We supply vehicle refinishing shops and want our own hand-held air spray gun for paint, complete with its cup.
Painters hold it for hours, reach into door openings with it and clean it after every colour.

1. Volume is 10,000 guns a year. Works cost must be below 60 euros with the cup.
2. It sprays solvent-based and water-based base coats and clear coats, and is cleaned with gun wash.
3. The cup holds at least 0.5 litre. Colours are mixed for each job, so no more than 10 ml may be left in the gun's paint passages and cup when it runs dry.
4. The air hose has a G1/4 female nut with a 60 degree cone. The gun must be tight at 7 bar and use no more than 350 litres of free air a minute with 2 bar at its inlet.
5. The paint inlet is a G3/8 female thread, to suit cups that shops already own.
6. Two fingers work the trigger. At least the first 2 mm of finger travel gives air alone, then paint follows. Full travel is at most 15 mm and the pull at most 30 N, at any pressure up to 7 bar.
7. Paint flow, spray width and total air are each set by hand on the gun, in 2 to 6 turns from shut to open, and stay as set.
8. The spray goes from a round spot to a flat fan 250 mm wide at 200 mm distance. The fan can be turned upright or level.
9. With its cup the gun is no more than 380 mm high, 210 mm long and 125 mm wide. Without the cup it weighs no more than 750 g.
10. It survives a snagged hose (200 N sideways at the hose thread), a knock on the cup (50 N sideways at the lid) and a hard squeeze (100 N on the trigger).
11. The parts that paint touches at the front come out for cleaning with one spanner at most.

**Design reasoning**

## What the brief asks of the hand and the air

Half a litre of paint at 1.2 kg/l, plus a cup of about 140 g, puts 0.74 kg on the gun. Where that weight sits matters as much as the gun's own mass.

The trigger does two jobs in order: it opens air, then draws a needle out of the paint outlet. Its pull must stay under 30 N at 7 bar, and that limits the air valve's seat.

## Main choices

| Choice | Taken | Weighed against it | Why the other loses |
|---|---|---|---|
| Paint feed | cup on top | cup below, with dip tube | 2 mm of paint left over a 90 mm floor is 13 ml; the limit is 10 |
| Cup angle | leaning back 30° | upright on the same port | puts the paint 45 mm further forward: 0.74 kg × 45 mm is 0.33 N m more on the wrist |
| Body | forged aluminium | milled from a block | a 121 × 172 × 37 mm block weighs 2.1 kg, three times the whole gun; most is paid for and cut away |
| Air valve seat | 5.2 mm | 8 mm | 35 N of air force at 7 bar and 5.5 N of spring ask 29 N at the fingers before friction |

A die-cast body would be cheaper still, but pores could open into the 7 bar drillings and spoil the anodising.

## One trigger, air before paint

The trigger hangs 27 mm above the needle. The air valve's stem meets it about 51 mm below the pivot and the fingers pull at 70 mm. At rest the trigger touches the stem, but stands 1.6 mm short of the needle's collar. The fingers move 4.4 mm before paint starts, and by then the valve has lifted 3.2 mm.

Tolerances ask for so wide a gap. Of 1 mm, the usual ones on the lengths of needle, collar and stem can alone take 0.3 + 0.2 + 0.3 × 27/51 = 0.66 mm, which would leave 0.9 mm at the fingers. The lengths that set the gap are therefore held closer, and take at most:

- Needle 0.15, collar 0.1, fluid tip 0.14 and its seat in the body 0.05: 0.44 mm.
- Stem 0.15, poppet 0.1, valve cage 0.05 and its face on the body 0.1, all times 27/51: 0.21 mm.
- Pivot 0.1 and the trigger's web 0.2, both times 24/51: 0.14 mm.

Together that is 0.79 mm. It leaves 0.81 mm × 70/27 = 2.1 mm at the fingers. The diameters of the seats' cones and a bent web can take a little more, so the lead is checked on every gun. The poppet's 0.1 mm and the web's 0.2 mm are not among the model's tolerances yet and must be added before release.

A 9° pull moves the fingers 11 mm, the stem 8 mm and the needle 2.6 mm. The needle's tail then stops on the floor of the fluid knob, so turning the knob in limits the paint. With the knob backed off, the poppet's nose meets the floor of its bore after 8.4 mm and stops the trigger instead.

Pull at full travel and 7 bar:

- Needle spring: 1.3 N/mm × 15.3 mm = 20 N, or 8 N at the fingers.
- Valve spring: 0.66 N/mm × 16.3 mm = 11 N. Air on the 3 mm stem adds 5 N. Together they ask 11.5 N at the fingers.

That is about 20 N before seal friction, which I estimate at 3 to 5 N.

## Two airs that must not mix

Air enters at the foot of the grip, passes the throttle and rises to the air valve. From there one drilling climbs round the sleeve of the fluid bush to the fan valve's chamber. Here it splits. Atomising air runs freely to the ring gap round the paint outlet. Horn air passes the fan valve and feeds the side jets.

A 45° cone on the fluid tip carries the air cap. It centres the cap and keeps the two airs apart. The cap's 4 mm hole round the 3 mm spout leaves a 0.5 mm gap all round. Slackening the cap ring lets the cap turn, so the fan can be upright or level. A PTFE slip ring keeps the cap from being dragged round as the ring is tightened.

Fan and throttle valves share one spindle, one knob and the same O-rings, for cost. Each spindle's head is larger than its thread, so pressure cannot blow it out.

## Shutting off paint cleanly

The outlet is 1.4 mm, a common bore for base and clear coats. The needle shuts on a 60° land; its slimmer 20° point sits in the outlet and meters the paint. Ahead of the trigger's notch a PTFE lip seals the needle, and a small spring keeps wedging it tight as it wears.

The fluid tip's nose seals in a countersink behind its thread, so air that creeps along the thread cannot reach the paint.

## Materials and processes at 10,000 a year

| Pieces | Material | Process | What it asks of the shape |
|---|---|---|---|
| Body | aluminium 6061-T6 | forge, machine, polish, anodise | parting on the middle plane, 4° draft on head and pivot boss, 2.3 mm stock on the head's face, straight drillings |
| Fluid tip | stainless 303 | turn, mill flats, passivate | seat and outlet on one axis |
| Needle, valve stem | stainless 420 | harden, grind | plain 3 mm shanks; the needle's tail is 3.5 mm |
| Air cap, baffle | brass | turn, mill the cap's horns, drill, nickel | jets start square to a face |
| Bushes, valve cage, seal retainer, inlet, cup connector, packing screw | brass | turn, mill flats, nickel or chrome | thread reliefs; several also hold the O-ring |
| Cap ring, knobs, spindles | aluminium | turn, anodise | flutes along the axis on ring and knobs |
| Trigger | steel C45 | press, harden to 45 HRC, chrome, bake | one thickness, 1.5 mm |
| Cup, lid | PP | mould | even walls; the lid's deep thread is cut afterwards |
| Vent cap, head gasket, ring seal | LDPE | mould | soft enough to stretch or squeeze |
| Poppet | acetal | mould onto the stem | a groove in the stem keys it |
| Lid gasket, cup gasket | PE foam, PP sheet | die-cut | flat rings |

Bought: ten O-rings, a 3 × 8 dowel, an E-clip, a push-in strainer and the holder that is to be packed with the gun, which is not in the model yet. The stem's O-ring is FFKM because the stem carries gun wash into it; the others are FKM.

## Order of assembly

1. Press plug, dowel and throttle seat into the body.
2. Fit inlet, throttle and fan valve.
3. Fit valve spring and air valve, then the needle packing. The trigger would cover both.
4. Hang the trigger on its stud.
5. Add head gasket, baffle, ring seal and fluid tip.
6. Fit fluid bush and needle from behind. Press the needle home and check that the trigger, from where it touches the stem, moves at least 2 mm at the fingers before the needle's tail moves; if not, fit another needle with its collar. Then fit spring and knob.
7. Screw on the cap ring with cap and clip, then cup and lid.

## Check against the brief

| Need | Verdict |
|---|---|
| Cost | Not costed; to be worked out against the 60 euros before release. The forging, the shared valve parts and the moulded cup serve it; the holder adds to it |
| Paint and gun wash | To be tested |
| Cup 0.5 l | Met: 0.58 l, filled to 12 mm below the rim with the cup upright. With the gun level, the open cup runs over at about 0.48 l |
| 10 ml left | To be tested: passages below the cup hold about 4 ml. With the cup leaning 30°, its floor falls only 4° to the outlet on the low side, and the film left there and on the wall is unknown |
| Hose and cup threads | Met: G1/4 with 60° cone, G3/8 |
| Tight at 7 bar | To be tested; O-rings are squeezed 13 to 20% |
| 350 l/min | To be tested. The 12.6 mm² gap round the stem passes about 12.6 × 0.7 × 3 bar absolute × 11.8 = 310 l/min |
| Air first, 15 mm travel | Met: 11.0 mm of travel, or 11.6 mm with the knob backed off. Air leads by 4.4 mm at nominal sizes and by 2.1 mm with every length at its worst; checked on each gun at assembly. The trigger's 45 mm below the head take two fingers |
| 30 N pull | To be tested: 20 N plus friction |
| 2 to 6 turns | Met: 4 for air and fan, 3.4 to 3.8 for paint. O-ring friction and the needle spring hold the settings; to be tested |
| Fan | Turning met; width to be tested |
| Size | Met: 345 × 190 × 110 mm |
| 750 g | Estimated at 650 g, to be weighed |
| Hose 200 N | Met: 200 N × 20 mm bends the inlet's neck to 54 MPa at its inner end. Tightening to 12 N m adds about 120 MPa of pull and 40 MPa of shear: about 185 MPa together, and half-hard C360 yields at 310 |
| Lid 50 N | Met: 30 MPa in the connector's neck, of the same brass, and 7 MPa in the cup's, where PP yields at about 30 |
| Trigger 100 N | Met: with the paint shut, 100 N × 70/25.2 = 278 N at the needle puts 165 MPa on its shoulder (the collar's 303 yields from 190) and about 340 MPa in the trigger's hardened web (yields above 1000), if 12 mm of its height shares the load; with the knob backed off, the poppet carries 20 MPa under the stem's end and 10 MPa at its nose (acetal yields at about 65) |
| One spanner | Met: 11 mm, for the tip; cap and needle come out by hand |

Weak spots I accept:

- The small valve seat buys a light pull, but its 12.6 mm² gap is less than the 16.3 mm² of air outlets. Pressure is lost there with the fan wide open. Whether the fan still reaches 250 mm stays open; if not, the cap's jets must change, since a wider gap would use more air.
- The lid's thread costs a second operation.

One I do not accept: the gun has no hook and does not stand, and its vent is always open, so a full gun that falls over spills flammable paint. Each gun is therefore to be packed with a holder for gravity-feed guns, bought ready-made, that is screwed to the bench or wall. It adds to the works cost. Before release it must be tested that it carries this gun with a full cup upright.

design.py (build123d, millimetres) builds the pieces and their assembly, and ends with product, the parts list, where each made piece names the folder of its shop programs. Part 1 of 2:

FILE: design.py
"""Gravity-feed paint spray gun."""
from functools import cache
from math import atan2, cos, degrees, dist, radians, sin, tan

from build123d import *


def port(x, z, angle):
    """A face of the body. Its z axis points outward; the pieces that go in there have their origin on it."""
    return Location((x, 0, z), (0, angle, 0))


def aimed(mouth, end):
    """The face from which a hole runs to its end."""
    return Plane(mouth, z_dir=Vector(mouth) - Vector(end)).location


def port_sizes(d, length, seal_d):
    """A fitting's fine thread, its relief that holds an O-ring, its profile up to the shoulder, and the holes of its port."""
    return ((d, 1, -length, -2), (seal_d - 2.4, -2, 2), [(d - 1.4, -length), (d, 0.7 - length), (d, 0)],
            [("drill", seal_d, 2), ("tap", d, length + 1.5, 1), ("spot", seal_d + 0.8, 0)])


def pressed(bore, length):
    """The profile of a piece that is pressed into a reamed bore, either end first."""
    return [(bore - 0.3, -length), (bore + 0.05, 0.6 - length), (bore + 0.05, -0.6), (bore - 0.3, 0)]


def taper(wide, narrow, angle):
    """The length of a cone with this half angle between two diameters."""
    return (wide - narrow) / 2 / tan(radians(angle))


# The needle lies on the x axis and the head's face at x = 0.
# Profiles are (diameter, z), grooves (diameter, lower z, width), threads (diameter, pitch, lower z, upper z),
# holes (tool, diameter, depth of the full diameter, pitch), flutes (count, cutter, root diameter, lower z, upper z).
# A spot is a countersink of 90 degrees, a cone one of 60.
NEEDLE_HEIGHT = 143.5
POINT = tan(radians(31)) / 2  # length of a drill's point per diameter
CONE = 30  # half angle of lead-ins and valve cones
ROD_D, ROD_STEEL = 3, "stainless steel 420"  # needle and valve stem, hardened and ground
GASKET_T = 0.5
GASKET_SHEET = "PP"
HEX_AF, BUSH_HEX_H = 14, 5.2
ALUMINIUM, BRASS, STAINLESS, SPRING_STEEL = "aluminium 6061-T6", "brass C360", "stainless steel 303", "stainless spring steel 301"

# Body: at each corner x, z and radius on the parting plane, then the same on the flat side
HALF, DRAFT = 10.5, 4
BODY_CORNERS = [
    (3, -7.5, 2, 11.5, 0, 0.5), (3, 9.5, 2, 11.5, 4.5, 1),  # inside the head
    (24, 46, 1, 31, 38.5, 0.3), (42, 35.5, 1, 32.5, 37.5, 0.3), (40.5, 33, 0.5, 26, 26.5, 1),  # cup boss
    (76, 28, 2, 72.5, 20.5, 1), (77, 9.5, 2, 72.5, 3, 2), (85, 9.5, 2, 81.5, 2, 1), (85, -12, 2, 81, -17, 2),  # rear bosses
    (106, -12.5, 50, 99, -18.5, 20), (120.5, -16, 4, 107, -20, 0.5), (120.5, -24.5, 4, 107, -21.5, 0.5),  # tail
    (92, -31, 11, 80.5, -25.5, 15), (116, -120.5, 2, 105.5, -120, 1), (96.5, -125.5, 1, 99, -122, 1),  # back of the grip
    (96, -118, 1, 98.5, -115, 2), (78.5, -119, 2, 85, -115.5, 1), (66.5, -72, 8, 73.5, -68.5, 3),  # foot and front
    (48, -75.5, 1.2, 67, -69.8, 0.2), (48, -72.5, 1.2, 67, -69.2, 0.2), (73.5, -65.5, 6, 76.5, -67, 6),  # finger rest
    (65.5, -31, 6, 68, -24.5, 8), (54, -31.5, 2, 57, -24, 1), (53, -9.5, 1, 56.5, -6.5, 2),  # air valve boss
    (48.5, -8.5, 2, 51.5, -5.5, 1), (48.5, 5, 5, 51.5, 8, 8), (30, 5, 2, 27, 8, 5), (30, -7.5, 1, 27, 0, 0.5)]  # trigger notch
HEAD_ROWS = [(-2.5, -18.5, 18.5, 18.5), (3, -18.5, 18.5, 18.5), (8, -17.5, 18.5, 18), (13, -15.5, 18, 16.5),
             (18, -12.5, 17, 14.5), (23, -8, 15.5, 11), (26.5, -4, 13.5, 7.5)]  # x, bottom, top, half width
HEAD_BLEND, HEAD_STOCK = 8, 2.3
RIB_H, GRIP_LEAN = 0.6, 15
GRIP_RIBS = [(12, 4.2, 1, 90.6, -65, HALF, GRIP_LEAN, 0), (5, 4.7, 1.6, 79.5, -92.3, 7.7, 14, 180)]  # count, pitch, radius, first centre, depth, lean, facing
PANEL_BEAD, PANEL_R = [(86.4, -49.3), (76.5, -49.3), (79.8, -62)], 4
PIVOT, PIVOT_BOSS_D, PIVOT_HALF, PIVOT_STOCK = (40.5, 0, 27), 14, 11, 1
CUP_LEAN, PAINT_X, CUP_BOSS = 30, 9.5, 44.5
HEAD, PACKING, FLUID, FAN = port(0, 0, -90), port(27.2, 0, 90), port(83, 0, 90), port(74, 20, 85)
VALVE, THROTTLE, INLET = port(55.5, -22.5, -93), port(87, -116.5, 177), port(106, -121, 180 - GRIP_LEAN)
CUP = port(PAINT_X, 0, CUP_LEAN) * Pos(Z=CUP_BOSS)
RISER = port(53, 31.3, -17)
VALVE_LOW, VALVE_HIGH = [(VALVE * Pos(X=up)).position for up in (-15, 15)]
NOTCH = [(PACKING.position.X, VALVE_LOW.Z, 0), (PACKING.position.X, 7, 3.2), (50.5, 7, 7), (50.5, -6, 1),
         (VALVE_HIGH.X, VALVE_HIGH.Z, 3.2), (VALVE_LOW.X, VALVE_LOW.Z, 0)]  # x, z, radius

# Ports and passages. Bushes, cage and inlet go in with thread lock, at 12 N m.
PORT_THREAD, PORT_GROOVE, PORT_END, PORT_HOLES = port_sizes(12, 14, 12.2)
CAGE_THREAD, CAGE_RELIEF, CAGE_END, CAGE_PORT = port_sizes(12, 10, 12.2)
FLUID_THREAD, FLUID_RELIEF, FLUID_END, FLUID_PORT = port_sizes(14, 14, 14.5)
SEAT_DEPTH, FAN_SEAT_D, THROTTLE_SEAT_D, CHAMBER_D = 38, 5, 6.6, 11
THROTTLE_SEAT_DEPTH, THROTTLE_SEAT_L = SEAT_DEPTH - taper(THROTTLE_SEAT_D, FAN_SEAT_D, CONE), 8
GRIP_BORE, THROTTLE_SEAT_BORE = 10.3, 10.5
PACKING_BORE, PACKING_DEPTH, SPRING_BORE, SPRING_DEPTH, CUP_SOCKET = 7.3, 7.6, 9.8, 38.8, 12.5
PLUG_BORE, PLUG_DEPTH, PLUG_L = 7, 6, 4.5
SLEEVE_BORE, SLEEVE_D, SLEEVE_LEAD_IN = 10, 9.9, 10.9
PAINT_SEAT_D, PAINT_SEAT_X = 10.6, 10.6  # the fluid tip's nose seals here, behind its thread
HEAD_HOLES = [("flat", 11, PAINT_SEAT_X), ("drill", 6.5, 16.3), ("drill", 3.3, 21), ("tap", 12, 9.1, 1), ("spot", PAINT_SEAT_D, PAINT_SEAT_X)]
PACKING_HOLES = [("drill", PACKING_BORE, PACKING_DEPTH), ("tap", 8, 6.4, 0.75)]
FLUID_HOLES = [("drill", 13, 26.2), ("drill", 9.8, 35), ("cone", SLEEVE_LEAD_IN, 26.8), ("ream", SLEEVE_BORE, 34), *FLUID_PORT]
FAN_HOLES = [("drill", CHAMBER_D, SEAT_DEPTH - (CHAMBER_D - FAN_SEAT_D) * POINT), ("drill", FAN_SEAT_D, 45.5), *PORT_HOLES]
VALVE_HOLES = [("drill", CHAMBER_D, 16.6), ("drill", SPRING_BORE, SPRING_DEPTH), ("cone", SLEEVE_LEAD_IN, 16.6), ("ream", SLEEVE_BORE, 22), *CAGE_PORT]
THROTTLE_HOLES = [("drill", CHAMBER_D, THROTTLE_SEAT_DEPTH), ("drill", GRIP_BORE, 91.2),  # opens into the air valve's bore
                  ("ream", THROTTLE_SEAT_BORE, THROTTLE_SEAT_DEPTH + THROTTLE_SEAT_L), *PORT_HOLES]
INLET_HOLES = [("drill", 11, 17), *PORT_HOLES]
RISER_HOLES = [("flat", 6.6, 3), ("drill", 6.6, 50.8), ("ream", PLUG_BORE, PLUG_DEPTH)]  # air valve to fan valve, and its plug
CUP_HOLES = [("flat", 15, CUP_SOCKET), ("tap", 16.66, 10.3, 1.337)]  # G3/8 paint inlet
ATOM_AT, HORN_AT, DOWEL_AT, AIR_D = (7.2, -6), (9.4, 10.8), (-14.5, 0), 4.2  # on the head's face
DOWEL_D, DOWEL_L, DOWEL_OUT = 3, 8, 3.5
DOWEL_HOLES = [("drill", 2.8, 6), ("ream", 2.97, DOWEL_L - DOWEL_OUT)]
PIVOT_FACE = Location(PIVOT, (90, 0, 0)) * Pos(Z=PIVOT_HALF)
PIVOT_HOLES = [("drill", 4.1, 2 * PIVOT_HALF + 1)]
PORTS = [(HEAD, 40, HEAD_HOLES), (FLUID, 20, FLUID_HOLES), (FAN, 19, FAN_HOLES), (THROTTLE, 18, THROTTLE_HOLES),
         (INLET, 22, INLET_HOLES), (CUP, 22, CUP_HOLES), (PIVOT_FACE, 18, PIVOT_HOLES), (PIVOT_FACE * Rot(Y=180) * Pos(Z=2 * PIVOT_HALF), 18, [])]  # with the width that is faced
UNFACED_PORTS = [(VALVE, VALVE_HOLES), (PACKING, PACKING_HOLES), (RISER, RISER_HOLES), (HEAD * Pos(*DOWEL_AT), DOWEL_HOLES)]
HEAD_PASSAGES = [(4.8, (0, *ATOM_AT[::-1]), (40, -5.9, 16.8)), (AIR_D, (0, *HORN_AT[::-1]), (33, 2.8, 16.3)),  # atomising air, horn air
                 (4.5, (CUP * Pos(Z=-CUP_SOCKET)).position, (15, 0, 2.3))]  # paint
PASSAGES = [*[(aimed(*ends), [("drill", d, dist(*ends))]) for d, *ends in HEAD_PASSAGES],
            (INLET * Pos(Z=-8.5) * Rot(Y=-22) * Pos(Z=-9), [("drill", 5, 18)])]  # inlet to throttle

# Nozzle. The fluid tip goes home on its nose at 10 N m; its flange then holds the baffle on the beads of the head gasket.
BAFFLE_BACK, BAFFLE_T = 1.2, 9
BAFFLE, BAFFLE_THREAD = [(35.6, BAFFLE_BACK), (37, 1.9), (37, 8.3), (35.6, BAFFLE_T)], (37, 1, BAFFLE_BACK, BAFFLE_T)
BAFFLE_BORE = [(21, BAFFLE_T), (21, 5), (12.9, 5), (12.1, 4.3), (12.1, BAFFLE_BACK)]
BAFFLE_HOLES = [(ATOM_AT, ("drill", AIR_D, 4.8)), (HORN_AT, ("drill", 4, 5)), (DOWEL_AT, ("drill", 3.3, 2.6))]
HORN_GROOVE = (24.4, 33, 3.3)  # spreads the horn air: inner and outer diameter, depth
GASKET_HOLES = [((0, 0), 12.4), (ATOM_AT, 5), (HORN_AT, AIR_D), (DOWEL_AT, 3.3)]
GASKET_WEB, BEAD_W, BEAD_H, GASKET_BEADS = 0.8, 0.7, 1.6, [((0, 0), 33.4), (HORN_AT, 4.6)]  # round the rim and the horn port: centre, inner diameter
TIP_END, TIP_HOLE, TIP_SPOUT, TIP_THROAT, TIP_AF, TIP_FLANGE = 25.3, 1.4, 3, 7.6, 11, 14
TIP_SEAT = 23.8  # the coned seat ends just behind the outlet
TIP_THREAD = (12, 1, -8.4, 1)
TIP_REAR = [*[(d, (d - PAINT_SEAT_D) / 2 - PAINT_SEAT_X) for d in (8.4, PAINT_SEAT_D)], (PAINT_SEAT_D, TIP_THREAD[2]), (12, TIP_THREAD[2] + 0.7), (12, BAFFLE_T), (23, BAFFLE_T)]
TIP_FRONT = [(23, 11), (17, TIP_FLANGE), (12.4, TIP_FLANGE), (12.4, 18.8), (TIP_SPOUT, 23.3), (TIP_SPOUT, TIP_END)]
TIP_HOLES = [(tool, d, TIP_SEAT - taper(TIP_THROAT, TIP_HOLE, CONE) - TIP_REAR[0][1]) for tool, d in (("drill", 8.1), ("cone", TIP_THROAT))]
TIP_AIR_HOLES, TIP_AIR_D, TIP_AIR_R = 8, 1.8, 7.3
CAP_BACK, CAP_FLANGE, CAP_FLAT, CAP_FACE, CAP_END, HORN_T, HORN_ROOT_R = 13, 18, 23.5, 24.8, 34, 5, 6
CAP = [(28, CAP_BACK), (28, 16), (33.8, 16), (33.8, CAP_FLANGE), (28, CAP_FLANGE), (28, 33.5), (27, CAP_END)]
CAP_FACE_D, JET_ANGLE = 12, 55
CAP_DISH = [(CAP_FACE_D + 2 * (CAP_END - CAP_FACE) / tan(radians(JET_ANGLE)), CAP_END), (CAP_FACE_D, CAP_FACE)]
CAP_SEAT = [(19, CAP_BACK), (17, TIP_FLANGE)]
CAP_HOLES = [("drill", 17, 6.8), ("drill", 3.8, 13), ("ream", 4, 12.3)]
CAP_JETS = [(Rot(Z=side) * at, [hole]) for side in (90, -90) for at, hole in [
    (port(11.5, CAP_BACK, 180), ("drill", 3, 16)), (port(3.8, CAP_FACE, 0), ("drill", 0.8, 3)),
    *[(port(CAP_FACE_D / 2, CAP_FACE, -JET_ANGLE) * Pos(X=up), ("drill", d, depth)) for up, d, depth in ((2.6, 1.5, 4.8), (6.2, 2, 2.4))]]]
RING_BACK, RING_FRONT, RING_THREAD, CLIP_GROOVE = 0.5, 21.5, (37, 1, 0.5, 10), (35, 14.3, 1.3)
RING = [(39.7, RING_BACK), (40.5, 0.9), (40.5, 5), (43, 6), (40.4, 15.5), (38.4, 16), (38.4, 19.5), (37.4, 20.8), (35, RING_FRONT)]
SLIP_D, SLIP_BORE, SLIP_T = 33.4, 28.8, 1  # seals the ring's lip, and lets it turn without dragging the cap
RING_LIP = CAP_FLANGE + SLIP_T
RING_BORE = [(38, RING_BACK), (36, 1.5), (36, 11), (34.2, 12.6), (34.2, RING_LIP), (29, RING_LIP), (28.4, RING_LIP + 0.3), (28.4, RING_FRONT)]
RING_SEAL = [(31.4, 7), (32.8, 7), (33.2, 7.5), (33.2, BAFFLE_T), (34, BAFFLE_T), (34.1, 11.5), (34.5, 13.6),
             (33.3, 13.6), (32.5, 11.5), (32.4, 10.2), (31.5, BAFFLE_T)]  # horn air spreads its foot in the baffle and its lip in the ring
RING_FLUTES = (16, 5, 39.8, 5, 16)
CLIP_WIRE, CLIP_ARC, CLIP_SPREAD = 1.2, 320, 30

# Trigger and stud
TRIGGER_T, TRIGGER_BEND_R, TRIGGER_HALF, FINGER_HALF, WEB_X, WEB_LEAN, WEB_TOP = 1.5, 4, 12.7, 7.2, 31, 6, 5
PULL, AIR_LEAD = 9, 1.6  # the trigger's swing; its free travel at the needle, of which tolerances take up to 0.8
TRIGGER_WEB = [(60, 40, 0), (26, 40, 0), *[(WEB_X + z * tan(radians(WEB_LEAN)), z, r) for z, r in ((8, 10), (-30, 60))],
               (27, -63.5, 7), (10, -66.5, 0), (10, -80, 0), (60, -80, 0)]  # x, z, radius
FORK_HALF = TRIGGER_HALF - TRIGGER_T
TRIGGER_WAIST, TRIGGER_WAIST_R = (-21, -38), 15
TRIGGER_SIDE = [(19, -60, 0), (20, 7, 0), (32.8, 7, 0), (35.5, 32.6, 5), (46.8, 32.6, 5), (42.8, 1, 100),
                (37.4, -30, 100), (34.3, -63.5, 7), (24.5, -69.5, 9), (16.5, -67.5, 2)]  # x, z, radius
CHEEK_HOLES = [(PIVOT[0], PIVOT[2], 4.2), (39.4, 18.2, 5), (38.1, 9.4, 5)]
NEEDLE_SLOT_W, NEEDLE_SLOT_Z = 3.6, -2.2
STUD, STUD_HEAD_H, STUD_GROOVE = [(3.4, -27.8), (4, -27.5), (4, 0), (8.5, 0), (8.5, 0.7)], 2.2, (3.2, -26.5, 0.65)  # DIN 6799 groove


def web_x(z, pull=0, off=TRIGGER_T):
    """Where the trigger's web crosses height z, measured off behind its front face."""
    arm = (PIVOT[0] - WEB_X) * cos(radians(WEB_LEAN)) - PIVOT[2] * sin(radians(WEB_LEAN)) - off
    return PIVOT[0] - arm / cos(radians(WEB_LEAN - pull)) + (z - PIVOT[2]) * tan(radians(WEB_LEAN - pull))


# Needle, packing and fluid control
# The needle shuts on a land that is ground to the seat's cone; its point fills the outlet and meters the paint
NEEDLE_TAPER, NEEDLE_POINT_D, NEEDLE_LAND = 10, 0.7, (1.35, 2.2)
NEEDLE_SEAT = [(d, taper(NEEDLE_LAND[0], NEEDLE_POINT_D, NEEDLE_TAPER) + taper(d, NEEDLE_LAND[0], CONE)) for d in NEEDLE_LAND]
NEEDLE_X = -TIP_SEAT - taper(TIP_HOLE, NEEDLE_LAND[0], CONE) - NEEDLE_SEAT[0][1]
COLLAR_L, COLLAR_GRIP, COLLAR_X = 23.4, 8, web_x(NEEDLE_SLOT_W / 2) + AIR_LEAD
COLLAR = [(5.1, 0), (5.4, 0.15), (5.4, COLLAR_L - 0.15), (5.1, COLLAR_L)]
COLLAR_HOLES = [("drill", 3.3, COLLAR_L - COLLAR_GRIP), ("drill", 3, COLLAR_L + 1), ("ream", 3.15, COLLAR_L + 0.4)]
NEEDLE_LIFT = web_x(-NEEDLE_SLOT_W / 2, PULL) - COLLAR_X
KNOB_FLOOR = 15  # stops the needle's tail
NEEDLE_L = FLUID.position.X + KNOB_FLOOR - NEEDLE_LIFT - NEEDLE_X
COLLAR_SEAT_D, TAIL_D, SHOULDER = 3.18, 3.5, COLLAR_X + COLLAR_L - NEEDLE_X  # the tail's shoulder backs the collar against the trigger
NEEDLE = [(NEEDLE_POINT_D, 0), *NEEDLE_SEAT, (ROD_D, NEEDLE_SEAT[1][1] + taper(ROD_D, NEEDLE_LAND[1], NEEDLE_TAPER)), (ROD_D, SHOULDER - COLLAR_GRIP - 1),
          (COLLAR_SEAT_D, SHOULDER - COLLAR_GRIP), (COLLAR_SEAT_D, SHOULDER), (TAIL_D, SHOULDER), (TAIL_D, NEEDLE_L - 0.3), (2.9, NEEDLE_L)]
# The packing adjusts itself: a spring wedges the follower's cone over its lip. Their screw goes home on its nose
# at 2 N m before the trigger is hung
GLAND_THREAD, GLAND_AF, GLAND_HEX_Z, GLAND_END, GLAND_FLOOR, PACKING_D = (8, 0.75, -5.7, 0), 7, 0.1, 2.7, 1.4, 5
PACKING_SEAT = [(d, -PACKING_DEPTH - (PACKING_BORE - d) * POINT) for d in (3.4, PACKING_D, 5.7, 7)]
GLAND = [*PACKING_SEAT[2:], (7, GLAND_THREAD[2]), (8, GLAND_THREAD[2] + 0.5), (8, 2.3), (6.8, GLAND_END)]
GLAND_HOLES = [("flat", PACKING_D + 0.2, GLAND_FLOOR - GLAND[0][1]), ("drill", 3.3, 11.5)]
TRIGGER_PLAY = degrees((web_x(-GLAND_AF / 2, off=0) - PACKING.position.X - GLAND_END) / (PIVOT[2] + GLAND_AF / 2))  # from the shut air valve to the packing screw
LIP_Z, LIP_D, LIP_BORE, FOLLOWER_MOUTH, FOLLOWER_L = -6.8, 3.4, 2.95, 4.6, 2
PACKING_SLEEVE = [*PACKING_SEAT[:2], (PACKING_D, LIP_Z), (LIP_D, LIP_Z + taper(PACKING_D, LIP_D, CONE))]
PACKING_RELIEF = [("drill", 3.1, 2.1)]  # only the lip grips the needle
FOLLOWER_Z, FOLLOWER_HOLES = LIP_Z + taper(PACKING_D, FOLLOWER_MOUTH, CONE), [("drill", 3.2, FOLLOWER_L + 1), ("cone", FOLLOWER_MOUTH, 0)]
FOLLOWER = [(PACKING_D, FOLLOWER_Z), (PACKING_D, FOLLOWER_Z + FOLLOWER_L)]
PACKING_SPRING = dict(wire=0.7, outer=4.9, active_coils=4, free_length=8, fitted_length=GLAND_FLOOR - FOLLOWER[1][1])
FLUID_BUSH = [(9.3, -32), (SLEEVE_D, -31.5), (SLEEVE_D, -15.4), *FLUID_END, (17.5, 0), (17.5, 4.6), (15.8, 4.6), (15.8, 9.2), (13.6, 9.8)]
FLUID_BUSH_GROOVES = [(8.4, -30.3, 1.3), FLUID_RELIEF]  # the air passes round the sleeve, between these O-rings
FLUID_BUSH_HOLES = [("drill", 7.3, 16), ("drill", 5.3, 43), ("ream", 5.5, 42.3), ("tap", 8, 14.5, 0.75)]
FLUID_KNOB_THREAD = (8, 0.75, 0.5, 14)
KNOB_HEAD = [(12.8, 16), (14.4, 16.8), (15.4, 24.8), (14, 25.8)]
KNOB_END, KNOB_FLUTES = 26.8, (10, 2.5, 13.8, 16, 26.8)
FLUID_KNOB = [(7, FLUID_KNOB_THREAD[2]), (8, 1), (8, 16), *KNOB_HEAD]
FLUID_KNOB_HOLES = [("flat", 5.5, KNOB_FLOOR - FLUID_KNOB[0][1])]

NEEDLE_SPRING = dict(wire=0.8, outer=5.3, active_coils=30, free_length=53, fitted_length=FLUID.position.X + KNOB_FLOOR - COLLAR_X - COLLAR_L)

# Air valve
CAGE_SEAT, CAGE_SEAT_D, CAGE_BORE, CAGE_TOP, CAGE_GUIDE_D = -21, 5.2, 5, 7, 3.1  # a small seat, so that air alone takes less pull than paint
FLANGE_D, FLANGE_T = 16.2, 0.8  # the round shoulder under the hexagons of cage and inlet
CAGE = [(9.3, CAGE_SEAT), (SLEEVE_D, CAGE_SEAT + 0.5), (SLEEVE_D, -10.5), *CAGE_END, (FLANGE_D, 0), (FLANGE_D, 6.3), (13.8, CAGE_TOP)]
CAGE_GROOVES = [(8.4, -19.7, 1.3), (8, -15.7, 5.7), CAGE_RELIEF]
CAGE_HOLES = [("drill", CAGE_BORE, 11), ("spot", CAGE_SEAT_D, 0)]
CAGE_WINDOWS = [(Rot(Z=turn) * port(4, -12.9, 90), [("drill", 3, 9)]) for turn in (0, 90)]

STEM_GROOVE, RETAINER_THREAD, RETAINER_TOP = (5.6, -4.3, 2), (7, 0.75, 0.7, 5.7), 9.5  # the stem's O-ring drops into an open bore, which the retainer shuts
CAGE_TOP_HOLES = [("flat", 6.3, 8.3), ("flat", 5.2, CAGE_TOP - STEM_GROOVE[1]), ("drill", CAGE_GUIDE_D, 17.5), ("tap", 7, 7.1, 0.75)]
STEM_GLAND = [(6.3, -1.3), (STEM_GROOVE[0], -2.1), STEM_GROOVE[:2]]
RETAINER = [(5.4, sum(STEM_GROOVE[1:])), (5.4, -0.1), (7, RETAINER_THREAD[2] + 0.5), (7, CAGE_TOP), (12, CAGE_TOP), (12, 8.8), (10.6, RETAINER_TOP)]
RETAINER_RELIEF, RETAINER_BORE = (5.9, RETAINER_THREAD[3], 1.3), 3.2
RETAINER_SLOT = (9.5, 1.5, 1.2)  # for a screwdriver: length, width, depth
POPPET = [(CAGE_SEAT_D - 1, 0.5), (8.6, (CAGE_SEAT_D - 8.6) / 2), (8.6, -2.4), (7, -2.4), (5.4, -10.7), (3.4, -11.3)]  # from the seat
POPPET_GRIP, POPPET_KEY = 10, (2.2, 1.5, 2)  # the poppet is moulded into a groove of the stem


def stem_end(pull):
    """How far the stem's ball end stands out of the body when it bears on the trigger."""
    gap = [p.X - web_x(p.Z, pull, TRIGGER_T + ROD_D / 2) for p in (VALVE.position, (VALVE * Pos(Z=1)).position)]
    return gap[0] / (gap[0] - gap[1]) + ROD_D / 2


STEM_Z = CAGE_SEAT + POPPET[0][1] - POPPET_GRIP
STEM_L = round(stem_end(0) - STEM_Z, 1)
STEM = [(2.4, 0), (ROD_D, 0.5), (ROD_D, STEM_L - ROD_D / 2)]
VALVE_SPRING_D = 8.8
SPRING_FLOOR = SPRING_DEPTH + (SPRING_BORE - VALVE_SPRING_D) * POINT
VALVE_SPRING = dict(wire=0.7, outer=VALVE_SPRING_D, active_coils=6, free_length=24, fitted_length=SPRING_FLOOR + CAGE_SEAT + POPPET[2][1])
# With the fluid knob backed off, the poppet's nose stops the trigger on the floor of the spring's bore
VALVE_STOP = SPRING_DEPTH + (SPRING_BORE - POPPET[-2][0]) * POINT + CAGE_SEAT + POPPET[-2][1]

# Fan and throttle valves. The spindle carries the seal, ahead of its thread, so that no air reaches the knob.
SPINDLE_LIFT, SPINDLE_D, SPINDLE_STOP, SPINDLE_THREAD = 3, 8, -7.5, (6, 0.75, -6.2, 4)
SPINDLE_RELIEF, SPINDLE_KNURL = (5, SPINDLE_STOP, 1.3), (4.05, 6, 12)  # the knurl keys the knob
SPINDLE_LAND, SPINDLE_GROOVE = 7.9, (6.4, -10.2, 1.3)
SPINDLE_POINT = SPINDLE_LIFT - SEAT_DEPTH - taper(FAN_SEAT_D, 2, CONE)
SPINDLE = [(2, SPINDLE_POINT), (SPINDLE_D, SPINDLE_POINT + taper(SPINDLE_D, 2, CONE)), (SPINDLE_D, -15), (SPINDLE_LAND, -14.5),
           (SPINDLE_LAND, SPINDLE_STOP - 0.3), (7.3, SPINDLE_STOP), (6, SPINDLE_STOP), (6, 3.5), (5, 4),
           (SPINDLE_KNURL[0], 4), (SPINDLE_KNURL[0], 12.4), (3.4, 13)]
BUSH_BORE = [(8.6, PORT_THREAD[2]), (SPINDLE_D, PORT_THREAD[2] + 0.7), (SPINDLE_D, SPINDLE_STOP)]
FAN_BUSH = [*PORT_END, (16, 0), (16, 8.9), (13.6, 9.5)]
THROTTLE_BUSH = [*PORT_END, (15.4, 0), (15.4, 7.4), (13.6, 8)]
THROTTLE_SEAT, PLUG = pressed(THROTTLE_SEAT_BORE, THROTTLE_SEAT_L), pressed(PLUG_BORE, PLUG_L)  # go in with retaining compound
THROTTLE_SEAT_HOLES = [("drill", 6, THROTTLE_SEAT_L + 1), ("cone", THROTTLE_SEAT_D, 0)]  # alike at both ends
VALVE_KNOB = [(6.8, 4), (7.4, 4.3), (7.4, 16), *KNOB_HEAD]
VALVE_KNOB_HOLES = [("drill", 3.8, 10.5), ("ream", 4, 9.5)]


def bush_holes(profile):
    """A valve bush's room for the knob and thread for the spindle, from its outer end."""
    top = profile[-1][1]
    return [("spot", 8.3, 0), ("drill", 7.7, top - 0.7), ("drill", 5.3, top + 11), ("tap", 6, top + 9.5, 0.75)]


# Air inlet
INLET_THREAD, MARKER_GROOVE, MARKER_D, MARKER_GAP = (13.16, 1.337, 13, 19), (11.6, 3.8, 2.5), 14, 1  # G1/4 hose thread
AIR_INLET = [*PORT_END, (FLANGE_D, 0), (FLANGE_D, 8.3), (13.16, 9.2), (13.16, 18.1), (11.3, 19), (11.3, 20.5)]
INLET_GROOVES = [PORT_GROOVE, MARKER_GROOVE, (11.3, 9, 4)]
INLET_CONE = [(9.5, 20.5), (6.5, 17.9)]  # 60 degree hose seat

# Cup, lid and vent cap
CONNECTOR_AF, CONNECTOR_BORE, CONNECTOR_THREAD, CUP_Z = 18, 9, (16.66, 1.337, -9, 0), 11  # G3/8
CONNECTOR = [(14.5, GASKET_T - CUP_SOCKET), (14.5, -9), (16.66, -8), (16.66, 2.5), (17.6, 2.5), (20.8, 3.3), (20.8, 7), (17.6, 7.8), (17.6, 21)]
CONNECTOR_GROOVES = [(14.5, 0, 2.5), (15, 7.8, 3.2)]
CUP_KEYS, CUP_KNURL = [(15.2, 12.4, 2), (15.2, 15.8, 2)], (17.6, 18, 20.5)  # hold the moulded cup
CUP_WALL, CUP_H, CUP_TURN, CONNECTOR_TURN, CUP_GASKET_D = 2, 143, -55, 45, 14.6
CUP_OUTLINE = [(10.4, -5, 0), (16, 19.5, 22), (43, 37.5, 36), (47.1, 125.5, 2.5), (48.8, 128, 2.5), (49.1, 150, 0)]  # radius, z, corner radius
LABEL_Z, LABEL_ARC, LABEL_H = (79.5, 101), 110, 0.3  # a raised panel on each side of the cup
# The lid's trapezoidal thread overlaps the cup's by 1.25 a side. It is too deep to strip off a core, so it is cut into a moulded band
LID_PITCH, THREAD_FLANK, CUP_TURNS, CUP_CREST_D, CUP_CREST_W, LID_ROOT_D, LID_ROOT_W = 4, 15, 1.75, 101.2, 1.2, 101.9, 1.8
LID_THREAD_Z, LID_RELIEF = -12.6, (LID_ROOT_D + 0.1, -8, 3)  # where the groove crosses the x axis, and its run-out
LID_BAND = [(101.6, -16), (99.4, -16), (98.8, -15.5), (98.6, -7.6), (101.6, -6.1)]
CUP_THREAD_Z = CUP_H + LID_THREAD_Z - (LID_ROOT_W - CUP_CREST_W + (LID_ROOT_D - CUP_CREST_D) * tan(radians(THREAD_FLANK))) / 2
# The thread draws the lid's lip home in the cup's mouth; the rim has then squeezed the lid's gasket by a third
RIM_GAP, SEAL_D, SEAL_Z, SEAL_ANGLE = 1, 94, -3.5, 20
LID_GASKET_D, LID_GASKET_BORE, LID_GASKET_T = 99.8, 95.8, 1.5
SEAL_CONE = [(SEAL_D + 2 * (z - SEAL_Z) * tan(radians(SEAL_ANGLE)), z) for z in (-4.5, SEAL_Z, -1.8, 0)]
LID_LIP = [(92.6, 0.5), (92.8, SEAL_Z), *SEAL_CONE[1:3], (95.4, 0.5)]
LID_SKIRT, LID_WALL, LID_RIBS, LID_RIB_R, LID_RIB_W, LID_RIB_H, LID_RIB_TURN = 16, 2, 12, 54.6, 7.4, 14.4, 12
COLLAR_TOP, VENT_COLLAR_R, SPIGOT_R, SPIGOT_TOP = 11.2, 9.8, 7.2, 18
VENT_D, VENT_OFFSET = 1.5, 3.5  # the lid's hole lies beside the cap's, to trap splashes
VENT_BEADS = [(SPIGOT_R - 0.35, 0.6, 14.2), (VENT_COLLAR_R - 0.15, 0.35, 10.8)]  # hold cap and tether: radius, section radius, z
LID_OUTLINE = [(52.4, -21, 0), (52.1, LID_WALL, 2.2), (44.5, LID_WALL, 10), (18, 7.5, 50), (VENT_COLLAR_R + 0.1, 7.5, 0),
               (VENT_COLLAR_R, COLLAR_TOP, 0), (SPIGOT_R + 0.1, COLLAR_TOP, 0), (SPIGOT_R, SPIGOT_TOP, 2.2)]
LID_RIM = [(52.1, 3.4, 0.9), (50.5, 3.4, 0.5), (50.3, LID_WALL, 0.5)]  # stands up round the top
VENT_CAP, VENT_TOP = [(17.4, COLLAR_TOP), (17.4, 17.4), (21.4, 17.6), (22, 18.4), (21.4, 19.4)], 21
VENT_ROOM = [(15.4, COLLAR_TOP), (14.45, 12.3), (14.2, 19.2)]  # stretches over the spigot's bead
TETHER_RING = [(19.35, 9.3), (23, 9.4), (23, 10.4), (19.25, 10.5)]
STRAP_T, STRAP_W = 0.8, 4
STRAP, TAB = [(10, 18.6), (17, 18.4), (22, 13.8), (18.5, 8.9), (10.5, 9.9)], [(-10.5, 9.9), (-15.5, 9.9)]


def spin(profile, at=Location(), mode=Mode.ADD):
    """Revolves a profile, closed along its axis."""
    with BuildSketch(Plane(at * Plane.XZ.location)) as section:
        Polygon((0, profile[0][1]), *[(d / 2, z) for d, z in profile if d], (0, profile[-1][1]), align=None)
    revolve(section.sketch, Axis(at), mode=mode)


def hoop(section):
    """Revolves a section that stands clear of the axis."""
    with BuildSketch(Plane.XZ) as outline:
        Polygon(*[(d / 2, z) for d, z in section], align=None)
    revolve(outline.sketch)


def washer(d, hole, thickness):
    with BuildPart() as ring:
        spin([(d, 0), (d, thickness)])
        Hole(hole / 2)
    return ring.part


def tip_depth(tool, d, depth, *_):
    return depth + d * {"drill": POINT, "spot": 0.5, "cone": taper(1, 0, CONE)}.get(tool, 0)


def bore(holes, above=0):
    """The room of holes that share one axis."""
    with BuildPart() as room:
        with BuildSketch(Plane.XZ):
            for tool, d, depth, *_ in holes:
                Polygon((0, -tip_depth(tool, d, depth)), (d / 2, -depth), (d / 2, above), (0, above), align=None)
        revolve()
    return room.part


def drill(at, holes, above=0):
    add(at * bore(holes, above), mode=Mode.SUBTRACT)


def groove(*grooves):
    for d, z, width in grooves:
        with BuildSketch(Plane.XY.offset(z)) as ring:
            Circle(d)
            Circle(d / 2, mode=Mode.SUBTRACT)
        extrude(ring.sketch, width, mode=Mode.SUBTRACT)


def flats(af, low, high):
    with BuildSketch(Plane.XY.offset(low)) as waste:
        Circle(af)
        RegularPolygon(af / 2, 6, major_radius=False, mode=Mode.SUBTRACT)
    extrude(waste.sketch, high - low, mode=Mode.SUBTRACT)


def flutes(count, cutter, root, low, high):
    with BuildSketch(Plane.XY.offset(low)) as cuts:
        with PolarLocations((root + cutter) / 2, count):
            Circle(cutter / 2)
    extrude(cuts.sketch, high - low, mode=Mode.SUBTRACT)


def below(z):
    return port(0, z, 180)


def rounded(corners):
    """A face through (x, y, radius) corners."""
    face = Face(Wire.make_polygon([(x, y) for x, y, _ in corners]))
    for x, y, radius in corners:
        if radius:
            face = face.fillet_2d(radius, [min(face.vertices(), key=lambda v: dist((v.X, v.Y), (x, y)))])
    return face


def bead(path, radius):
    """A round rib with round ends."""
    with BuildPart() as rib:
        with BuildSketch(Plane(path @ 0, z_dir=path % 0)):
            Circle(radius)
        sweep(path=path)
        with Locations(*[Plane(path @ end, z_dir=path % end) for end in (0, 1)]):
            Sphere(radius)
    return rib.part


def grip_ribs():
    ribs = []
    for count, pitch, radius, x, z, depth, lean, facing in GRIP_RIBS:
        sunk = radius - RIB_H
        with BuildLine() as path:
            EllipticalCenterArc((0, 0), depth - sunk, HALF - sunk, start_angle=facing - 80, arc_size=160)
        rib = bead(path.wire(), radius)
        ribs += [Pos(x + k * pitch * tan(radians(lean)), 0, z - k * pitch) * rib for k in range(count)]
    radius, (x, z) = GRIP_RIBS[0][2], PANEL_BEAD[0]
    y = HALF + RIB_H - radius
    with BuildLine() as path:
        ThreePointArc((x, -y, z), (x + y, 0, z), (x, y, z))
        for side in (-y, y):
            FilletPolyline([(u, side, v) for u, v in PANEL_BEAD], radius=PANEL_R)
    return ribs + [bead(path.wire(), radius)]


@cache
def forging():
    """The body as forged, with stock on its port faces."""
    with BuildPart() as slab:
        for angle in range(-88, 89, 22):
            k = (1 - cos(radians(angle))) / (1 - cos(radians(88)))
            with BuildSketch(Plane.XZ.offset(HALF * sin(radians(angle)) / sin(radians(88)))):
                add(rounded([[u + (v - u) * k for u, v in zip(corner[:3], corner[3:])] for corner in BODY_CORNERS]))
        loft()
    with BuildPart() as head:
        for x, low, high, half in HEAD_ROWS:
            with BuildSketch(Plane((x, 0, (low + high) / 2), x_dir=(0, 0, -1), z_dir=(1, 0, 0))):
                Ellipse((high - low) / 2, half)
        loft()
        for lean in (DRAFT, -DRAFT):
            split(bisect_by=Plane(Pos(X=-HEAD_STOCK) * Rot(Z=lean) * Plane.YZ.location))
    with BuildPart() as body:
        add([slab.part, head.part])
        fillet(new_edges(slab.part, head.part, combined=body.part), HEAD_BLEND)
        reach = PIVOT_HALF + PIVOT_STOCK
        end_d = PIVOT_BOSS_D - 2 * reach * tan(radians(DRAFT))
        spin([(end_d, -reach), (PIVOT_BOSS_D, 0), (end_d, reach)], Location(PIVOT, (90, 0, 0)))
        add(grip_ribs())
    return body.part


def make_body():
    with BuildPart() as body:
        add(forging())
        with BuildPart(mode=Mode.SUBTRACT):
            with BuildSketch(Plane.XZ):
                add(rounded(NOTCH))
            extrude(amount=2 * HALF, both=True)
            for face, width, _ in PORTS:
                with Locations(face):
                    Box(width, 4 * HALF, 4, align=(Align.CENTER, Align.CENTER, Align.MIN))
        add([face * bore(holes, 3) for face, *_, holes in PORTS + UNFACED_PORTS if holes], mode=Mode.SUBTRACT)
        add([mouth * bore(holes, 2) for mouth, holes in PASSAGES], mode=Mode.SUBTRACT)
    return body.part


def make_head_gasket():
    with BuildPart() as gasket:
        with BuildSketch():
            Circle(BAFFLE[0][0] / 2)
            for at, d in GASKET_HOLES:
                with Locations(at):
                    Circle(d / 2, mode=Mode.SUBTRACT)
        extrude(amount=GASKET_WEB / 2, both=True)
        for at, d in GASKET_BEADS:
            add(Pos(*at, -BEAD_H / 2) * washer(d + 2 * BEAD_W, d, BEAD_H))
    return gasket.part


def make_baffle():
    inner, outer, depth = HORN_GROOVE
    with BuildPart() as baffle:
        spin(BAFFLE)
        spin(BAFFLE_BORE, mode=Mode.SUBTRACT)
        add(Pos(Z=BAFFLE_T - depth) * washer(outer, inner, depth), mode=Mode.SUBTRACT)
        for at, hole in BAFFLE_HOLES:
            drill(Pos(*at) * below(BAFFLE_BACK), [hole])
    return baffle.part


def make_ring_seal():
    with BuildPart() as seal:
        hoop(RING_SEAL)
    return seal.part


def make_slip_ring():
    return washer(SLIP_D, SLIP_BORE, SLIP_T)


def make_fluid_tip():
    with BuildPart() as tip:
        spin(TIP_REAR + TIP_FRONT)
        flats(TIP_AF, TIP_FLANGE, TIP_END)
        drill(below(TIP_REAR[0][1]), TIP_HOLES)
        Hole(TIP_HOLE / 2)
        for at in PolarLocations(TIP_AIR_R, TIP_AIR_HOLES):
            drill(at * Pos(Z=TIP_FLANGE), [("drill", TIP_AIR_D, TIP_FLANGE - BAFFLE_T)])
    return tip.part


def make_air_cap():
    with BuildPart() as cap:
        spin(CAP)
        spin(CAP_DISH, mode=Mode.SUBTRACT)
        drill(below(CAP_BACK), CAP_HOLES)
        spin(CAP_SEAT, mode=Mode.SUBTRACT)
        with BuildSketch(Plane.XZ):
            with Locations(*[(side * (HORN_T / 2 + 15), CAP_FLAT + 15) for side in (1, -1)]):
                RectangleRounded(30, 30, HORN_ROOT_R)
        extrude(amount=20, both=True, mode=Mode.SUBTRACT)
        for at, holes in CAP_JETS:
            drill(at, holes, 0.5)
    return cap.part


def make_cap_ring():
    with BuildPart() as ring:
        spin(RING)
        spin(RING_BORE, mode=Mode.SUBTRACT)
        for d, low, high in ((RING_THREAD[0], *RING_THREAD[2:]), (*CLIP_GROOVE[:2], sum(CLIP_GROOVE[1:]))):
            spin([(d, low), (d, high)], mode=Mode.SUBTRACT)
        flutes(*RING_FLUTES)
    return ring.part


def make_cap_clip():
    with BuildPart() as clip:
        with BuildSketch(Plane.XZ):
            with Locations(((CLIP_GROOVE[0] - CLIP_WIRE) / 2, 0)):
                Circle(CLIP_WIRE / 2)
        revolve(revolution_arc=CLIP_ARC)
    return clip.part

def trigger_form(inset):
    """The room within the trigger's outer face, or with inset within its inner face."""
    wide, narrow = TRIGGER_HALF - inset, FINGER_HALF - inset
    slip = inset * tan(atan2(TRIGGER_HALF - FINGER_HALF, TRIGGER_WAIST[0] - TRIGGER_WAIST[1]) / 2)
    flank = [(wide, 50, 0), (wide, TRIGGER_WAIST[0] + slip, TRIGGER_WAIST_R - inset), (narrow, TRIGGER_WAIST[1] + slip, TRIGGER_WAIST_R + inset), (narrow, -90, 0)]
    with BuildPart() as form:
        with BuildSketch(Plane.XZ):
            add(rounded(TRIGGER_WEB))
            if inset:
                offset(amount=-inset)
        extrude(amount=2 * TRIGGER_HALF, both=True)
        with BuildSketch(Plane.YZ):
            add(rounded(flank + [(-y, z, r) for y, z, r in flank[::-1]]))
        extrude(amount=70, mode=Mode.INTERSECT)
        corners = [min(form.edges(), key=lambda edge: (edge.center() - (WEB_X, side, -5)).length) for side in (wide, -wide)]
        fillet(corners, TRIGGER_BEND_R - inset)
    return form.part

def make_trigger():
    with BuildPart() as trigger:
        add(trigger_form(0))
        with BuildSketch(Plane.XZ):
            add(rounded(TRIGGER_SIDE))
            for x, z, d in CHEEK_HOLES:
                with Locations((x, z)):
                    Circle(d / 2, mode=Mode.SUBTRACT)
        extrude(amount=2 * TRIGGER_HALF, both=True, mode=Mode.INTERSECT)
        add(trigger_form(TRIGGER_T), mode=Mode.SUBTRACT)
        with BuildSketch(Plane.YZ):
            with Locations((0, WEB_TOP + 20)):
                RectangleRounded(2 * FORK_HALF, 40, 2)
            with Locations((0, NEEDLE_SLOT_Z + 10)):
                SlotOverall(20, NEEDLE_SLOT_W, rotation=90)
        extrude(amount=60, mode=Mode.SUBTRACT)
    return trigger.part


def dome(d, low, high):
    with BuildSketch(Plane.XZ) as section:
        with BuildLine():
            TangentArc((0, high), (d / 2, low), tangent=(1, 0))
            Polyline((d / 2, low), (0, low), (0, high))
        make_face()
    revolve(section.sketch)


def make_trigger_stud():
    with BuildPart() as stud:
        spin(STUD)
        dome(*STUD[-1], STUD_HEAD_H)
        groove(STUD_GROOVE)
    return stud.part


def make_needle():
    with BuildPart() as needle:
        spin(NEEDLE)
    return needle.part


def make_needle_collar():
    with BuildPart() as collar:
        spin(COLLAR)
        drill(below(0), COLLAR_HOLES)
    return collar.part


def make_needle_packing():
    with BuildPart() as packing:
        spin(PACKING_SLEEVE)
        Hole(LIP_BORE / 2, 2 * PACKING_DEPTH)
        drill(below(PACKING_SLEEVE[0][1]), PACKING_RELIEF)
    return packing.part


def make_packing_follower():
    with BuildPart() as follower:
        spin(FOLLOWER)
        drill(below(FOLLOWER_Z), FOLLOWER_HOLES)
    return follower.part


def make_packing_screw():
    with BuildPart() as screw:
        spin(GLAND)
        flats(GLAND_AF, GLAND_HEX_Z, GLAND_END)
        drill(below(GLAND[0][1]), GLAND_HOLES, 1)
    return screw.part


def make_fluid_bush():
    with BuildPart() as bush:
        spin(FLUID_BUSH)
        groove(*FLUID_BUSH_GROOVES)
        flats(HEX_AF, FLUID_BUSH[-4][1], FLUID_BUSH[-1][1])
        drill(Pos(Z=FLUID_BUSH[-1][1]), FLUID_BUSH_HOLES)
    return bush.part


def make_fluid_knob():
    with BuildPart() as knob:
        spin(FLUID_KNOB)
        dome(*KNOB_HEAD[-1], KNOB_END)
        flutes(*KNOB_FLUTES)
        drill(below(FLUID_KNOB[0][1]), FLUID_KNOB_HOLES)
    return knob.part


def make_valve_cage():
    with BuildPart() as cage:
        spin(CAGE)
        groove(*CAGE_GROOVES)
        flats(HEX_AF, FLANGE_T, CAGE_TOP)
        drill(below(CAGE_SEAT), CAGE_HOLES, 1)
        drill(Pos(Z=CAGE_TOP), CAGE_TOP_HOLES)
        spin(STEM_GLAND, mode=Mode.SUBTRACT)
        for at, holes in CAGE_WINDOWS:
            drill(at, holes)
    return cage.part


def make_seal_retainer():
    with BuildPart() as retainer:
        spin(RETAINER)
        groove(RETAINER_RELIEF)
        Hole(RETAINER_BORE / 2)
        with BuildSketch(Plane.XY.offset(RETAINER_TOP)):
            SlotOverall(*RETAINER_SLOT[:2])
        extrude(amount=-RETAINER_SLOT[2], mode=Mode.SUBTRACT)
    return retainer.part


def make_valve_stem():
    with BuildPart() as stem:
        spin(STEM)
        dome(*STEM[-1], STEM_L)
        groove(POPPET_KEY)
    return stem.part


def make_poppet():
    with BuildPart() as poppet:
        spin(POPPET)
        add(Pos(Z=STEM_Z - CAGE_SEAT) * make_valve_stem(), mode=Mode.SUBTRACT)
    return poppet.part


def valve_bush(profile):
    with BuildPart() as bush:
        spin(profile)
        groove(PORT_GROOVE)
        flats(HEX_AF, profile[-1][1] - BUSH_HEX_H, profile[-1][1])
        drill(Pos(Z=profile[-1][1]), bush_holes(profile), 1)
        spin(BUSH_BORE, mode=Mode.SUBTRACT)
    return bush.part


def make_fan_bush():
    return valve_bush(FAN_BUSH)


def make_throttle_bush():
    return valve_bush(THROTTLE_BUSH)


def make_throttle_seat():
    with BuildPart() as seat:
        spin(THROTTLE_SEAT)
        for end in (Location(), below(-THROTTLE_SEAT_L)):
            drill(end, THROTTLE_SEAT_HOLES)
    return seat.part


def make_valve_spindle():
    with BuildPart() as spindle:
        spin(SPINDLE)
        groove(SPINDLE_RELIEF, SPINDLE_GROOVE)
    return spindle.part


def make_valve_knob():
    with BuildPart() as knob:
        spin(VALVE_KNOB)
        dome(*KNOB_HEAD[-1], KNOB_END)
        flutes(*KNOB_FLUTES)
        drill(below(VALVE_KNOB[0][1]), VALVE_KNOB_HOLES)
    return knob.part


def make_air_inlet():
    with BuildPart() as inlet:
        spin(AIR_INLET)
        groove(*INLET_GROOVES)
        flats(HEX_AF, FLANGE_T, INLET_THREAD[2])
        Hole(INLET_CONE[1][0] / 2)
        spin(INLET_CONE, mode=Mode.SUBTRACT)
    return inlet.part


def make_marker_ring():
    with BuildPart() as ring:
        with BuildSketch():
            Circle(MARKER_D / 2)
            Circle(MARKER_GROOVE[0] / 2 + 0.1, mode=Mode.SUBTRACT)
            Rectangle(MARKER_D, MARKER_GAP, align=(Align.MIN, Align.CENTER), mode=Mode.SUBTRACT)
        extrude(amount=MARKER_GROOVE[2] - 0.2)
    return ring.part


def make_cup_gasket():
    return washer(CUP_GASKET_D, CONNECTOR_BORE, GASKET_T)


def make_cup_connector():
    with BuildPart() as connector:
        spin(CONNECTOR)
        groove(*CONNECTOR_GROOVES, *CUP_KEYS)
        flats(CONNECTOR_AF, 0, CUP_Z)
        Hole(CONNECTOR_BORE / 2)
    return connector.part


def vessel(outline, inset, low, high, arc=360):
    """The room between two heights within a round wall's outer face, or with inset within its inner face."""
    with BuildPart() as form:
        with BuildSketch(Plane.XZ):
            add(rounded(outline + [(-r, z, radius) for r, z, radius in outline[::-1]]))
            if inset:
                offset(amount=-inset)
            Polygon((0, low), (LID_RIB_R, low), (LID_RIB_R, high), (0, high), align=None, mode=Mode.INTERSECT)
        revolve(revolution_arc=arc)
    return form.part


def lid_thread(d, width, z, turns, depth=2.2):
    """A right-hand ridge with this crest, rising from z."""
    foot, quarters = width / 2 + depth * tan(radians(THREAD_FLANK)), round(4 * turns)
    helix = Edge.make_helix(LID_PITCH, turns * LID_PITCH, d / 2)
    with BuildPart() as ridge:
        with BuildSketch(Plane.XZ):
            Polygon((d / 2, -width / 2), (d / 2, width / 2), (d / 2 - depth, foot), (d / 2 - depth, -foot), align=None)
        sweep(path=Wire([helix.trim(k / quarters, (k + 1) / quarters) for k in range(quarters)]), is_frenet=True)
    return Pos(Z=z) * ridge.part


def make_cup():
    with BuildPart() as cup:
        add(vessel(CUP_OUTLINE, 0, 0, CUP_H - RIM_GAP))
        with PolarLocations(0, 2, start_angle=90 - LABEL_ARC / 2):
            add(vessel(CUP_OUTLINE, -LABEL_H, *LABEL_Z, LABEL_ARC))
        add(lid_thread(CUP_CREST_D, CUP_CREST_W, CUP_THREAD_Z, CUP_TURNS))
        add(vessel(CUP_OUTLINE, CUP_WALL, CONNECTOR[-1][1] - CUP_Z, CUP_H), mode=Mode.SUBTRACT)
        spin(SEAL_CONE[::3], Pos(Z=CUP_H), Mode.SUBTRACT)
        add(Pos(Z=-CUP_Z) * make_cup_connector(), mode=Mode.SUBTRACT)
        Hole(CONNECTOR_BORE / 2)
    return cup.part


def lid_moulding():
    with BuildPart() as lid:
        add(vessel([LID_OUTLINE[0], *LID_RIM, *LID_OUTLINE[2:]], 0, -LID_SKIRT, SPIGOT_TOP))
        with BuildPart(mode=Mode.PRIVATE) as rib:
            with BuildSketch():
                Rectangle(LID_RIB_W, LID_RIB_W)
            extrude(amount=LID_RIB_H, taper=1)
            fillet(rib.edges().filter_by_position(Axis.Z, 1, LID_SKIRT), 1.2)
        with Locations((0, 0, -LID_SKIRT)), PolarLocations(LID_RIB_R - LID_RIB_W / 2, LID_RIBS, LID_RIB_TURN):
            add(rib.part)
        add(vessel(LID_OUTLINE, LID_WALL, -LID_SKIRT, SPIGOT_TOP), mode=Mode.SUBTRACT)
        hoop(LID_BAND)
        hoop(LID_LIP)
        with BuildSketch(Plane.XZ):
            for radius, section, z in VENT_BEADS:
                with Locations((radius, z)):
                    Circle(section)
        revolve()
        with Locations((VENT_OFFSET, 0)):
            Hole(VENT_D / 2)
    return lid.part


def make_lid():
    d, z, width = LID_RELIEF
    with BuildPart() as lid:
        add(lid_moulding())
        spin([(d, z), (d, z + width)], mode=Mode.SUBTRACT)
        add(lid_thread(LID_ROOT_D, LID_ROOT_W, LID_THREAD_Z - 2 * LID_PITCH, 3.5), mode=Mode.SUBTRACT)
    return lid.part


def make_lid_gasket():
    return washer(LID_GASKET_D, LID_GASKET_BORE, LID_GASKET_T)


def make_vent_cap():
    with BuildPart() as cap:
        spin(VENT_CAP)
        dome(*VENT_CAP[-1], VENT_TOP)
        spin(VENT_ROOM, mode=Mode.SUBTRACT)
        hoop(TETHER_RING)
        with BuildSketch(Plane.XZ):
            with BuildLine():
                Spline(*STRAP, tangents=((1, 0), (-1, 0)))
                Line(*TAB)
            trace(line_width=STRAP_T)
        extrude(amount=STRAP_W / 2, both=True)
        Hole(VENT_D / 2)
    return cap.part


def make_strainer():
    with BuildPart() as strainer:
        spin([(8.5, -6), (CONNECTOR_BORE + 0.2, -4.5), (CONNECTOR_BORE + 0.2, -2), (8.9, -1.5), (8.9, 0), (12, 0), (11, 18)])
        spin([(7, -6), (7, 1), (10, 1), (9, 17)], mode=Mode.SUBTRACT)
        with Locations((0, 0, 9)):
            for turn in (0, 90):
                Box(14, 5, 14, rotation=(0, 0, turn), mode=Mode.SUBTRACT)
    return strainer.part


def make_spring(wire, outer, fitted_length, **_):
    return washer(outer, outer - 2 * wire, fitted_length)


def make_packing_spring():
    return make_spring(**PACKING_SPRING)


def make_needle_spring():
    return make_spring(**NEEDLE_SPRING)


def make_valve_spring():
    return make_spring(**VALVE_SPRING)


def make_o_ring(inside, cord):
    return Torus((inside + cord) / 2, cord / 2)


def make_dowel():
    with BuildPart() as dowel:
        spin([(DOWEL_D, 0), (DOWEL_D, DOWEL_L)])
        chamfer(dowel.edges().filter_by(GeomType.CIRCLE), 0.3)
    return dowel.part


def make_passage_plug():
    with BuildPart() as plug:
        spin(PLUG)
    return plug.part


def make_e_clip():
    with BuildPart() as clip:
        with BuildSketch():
            Circle(3.5)
            Circle(STUD_GROOVE[0] / 2, mode=Mode.SUBTRACT)
            Rectangle(4, 2.7, align=(Align.MIN, Align.CENTER), mode=Mode.SUBTRACT)
        extrude(amount=0.6)
    return clip.part


def at(face, z=0):
    return list((face * Pos(Z=z)).position)


def way(face, length=1):
    return list(face.z_axis.direction * length)


def seated(face, groove):
    return face * Pos(Z=groove[1] + groove[2] / 2)


def thread(male, d, pitch, low, high, face=Location()):
    return {"male": male, "d": d, "pitch": pitch, "from": at(face, high), "to": at(face, low)}


if __name__ == "__main__":
    gun = Pos(Z=NEEDLE_HEIGHT)
    head, packing, fluid, fan, valve, throttle, inlet, cup, riser = (gun * p for p in (HEAD, PACKING, FLUID, FAN, VALVE, THROTTLE, INLET, CUP, RISER))

    stud, lid, needle = gun * PIVOT_FACE * Pos(Z=TRIGGER_HALF - PIVOT_HALF), cup * Pos(Z=CUP_Z + CUP_H), gun * port(0, 0, 90)
    spindle, knob = make_valve_spindle(), make_valve_knob()
    port_ring, sleeve_ring, spindle_ring = make_o_ring(9.5, 1.5), make_o_ring(8, 1), make_o_ring(6, 1)

    assembly = Compound(children=[
        gun * make_body(),  # Body-1
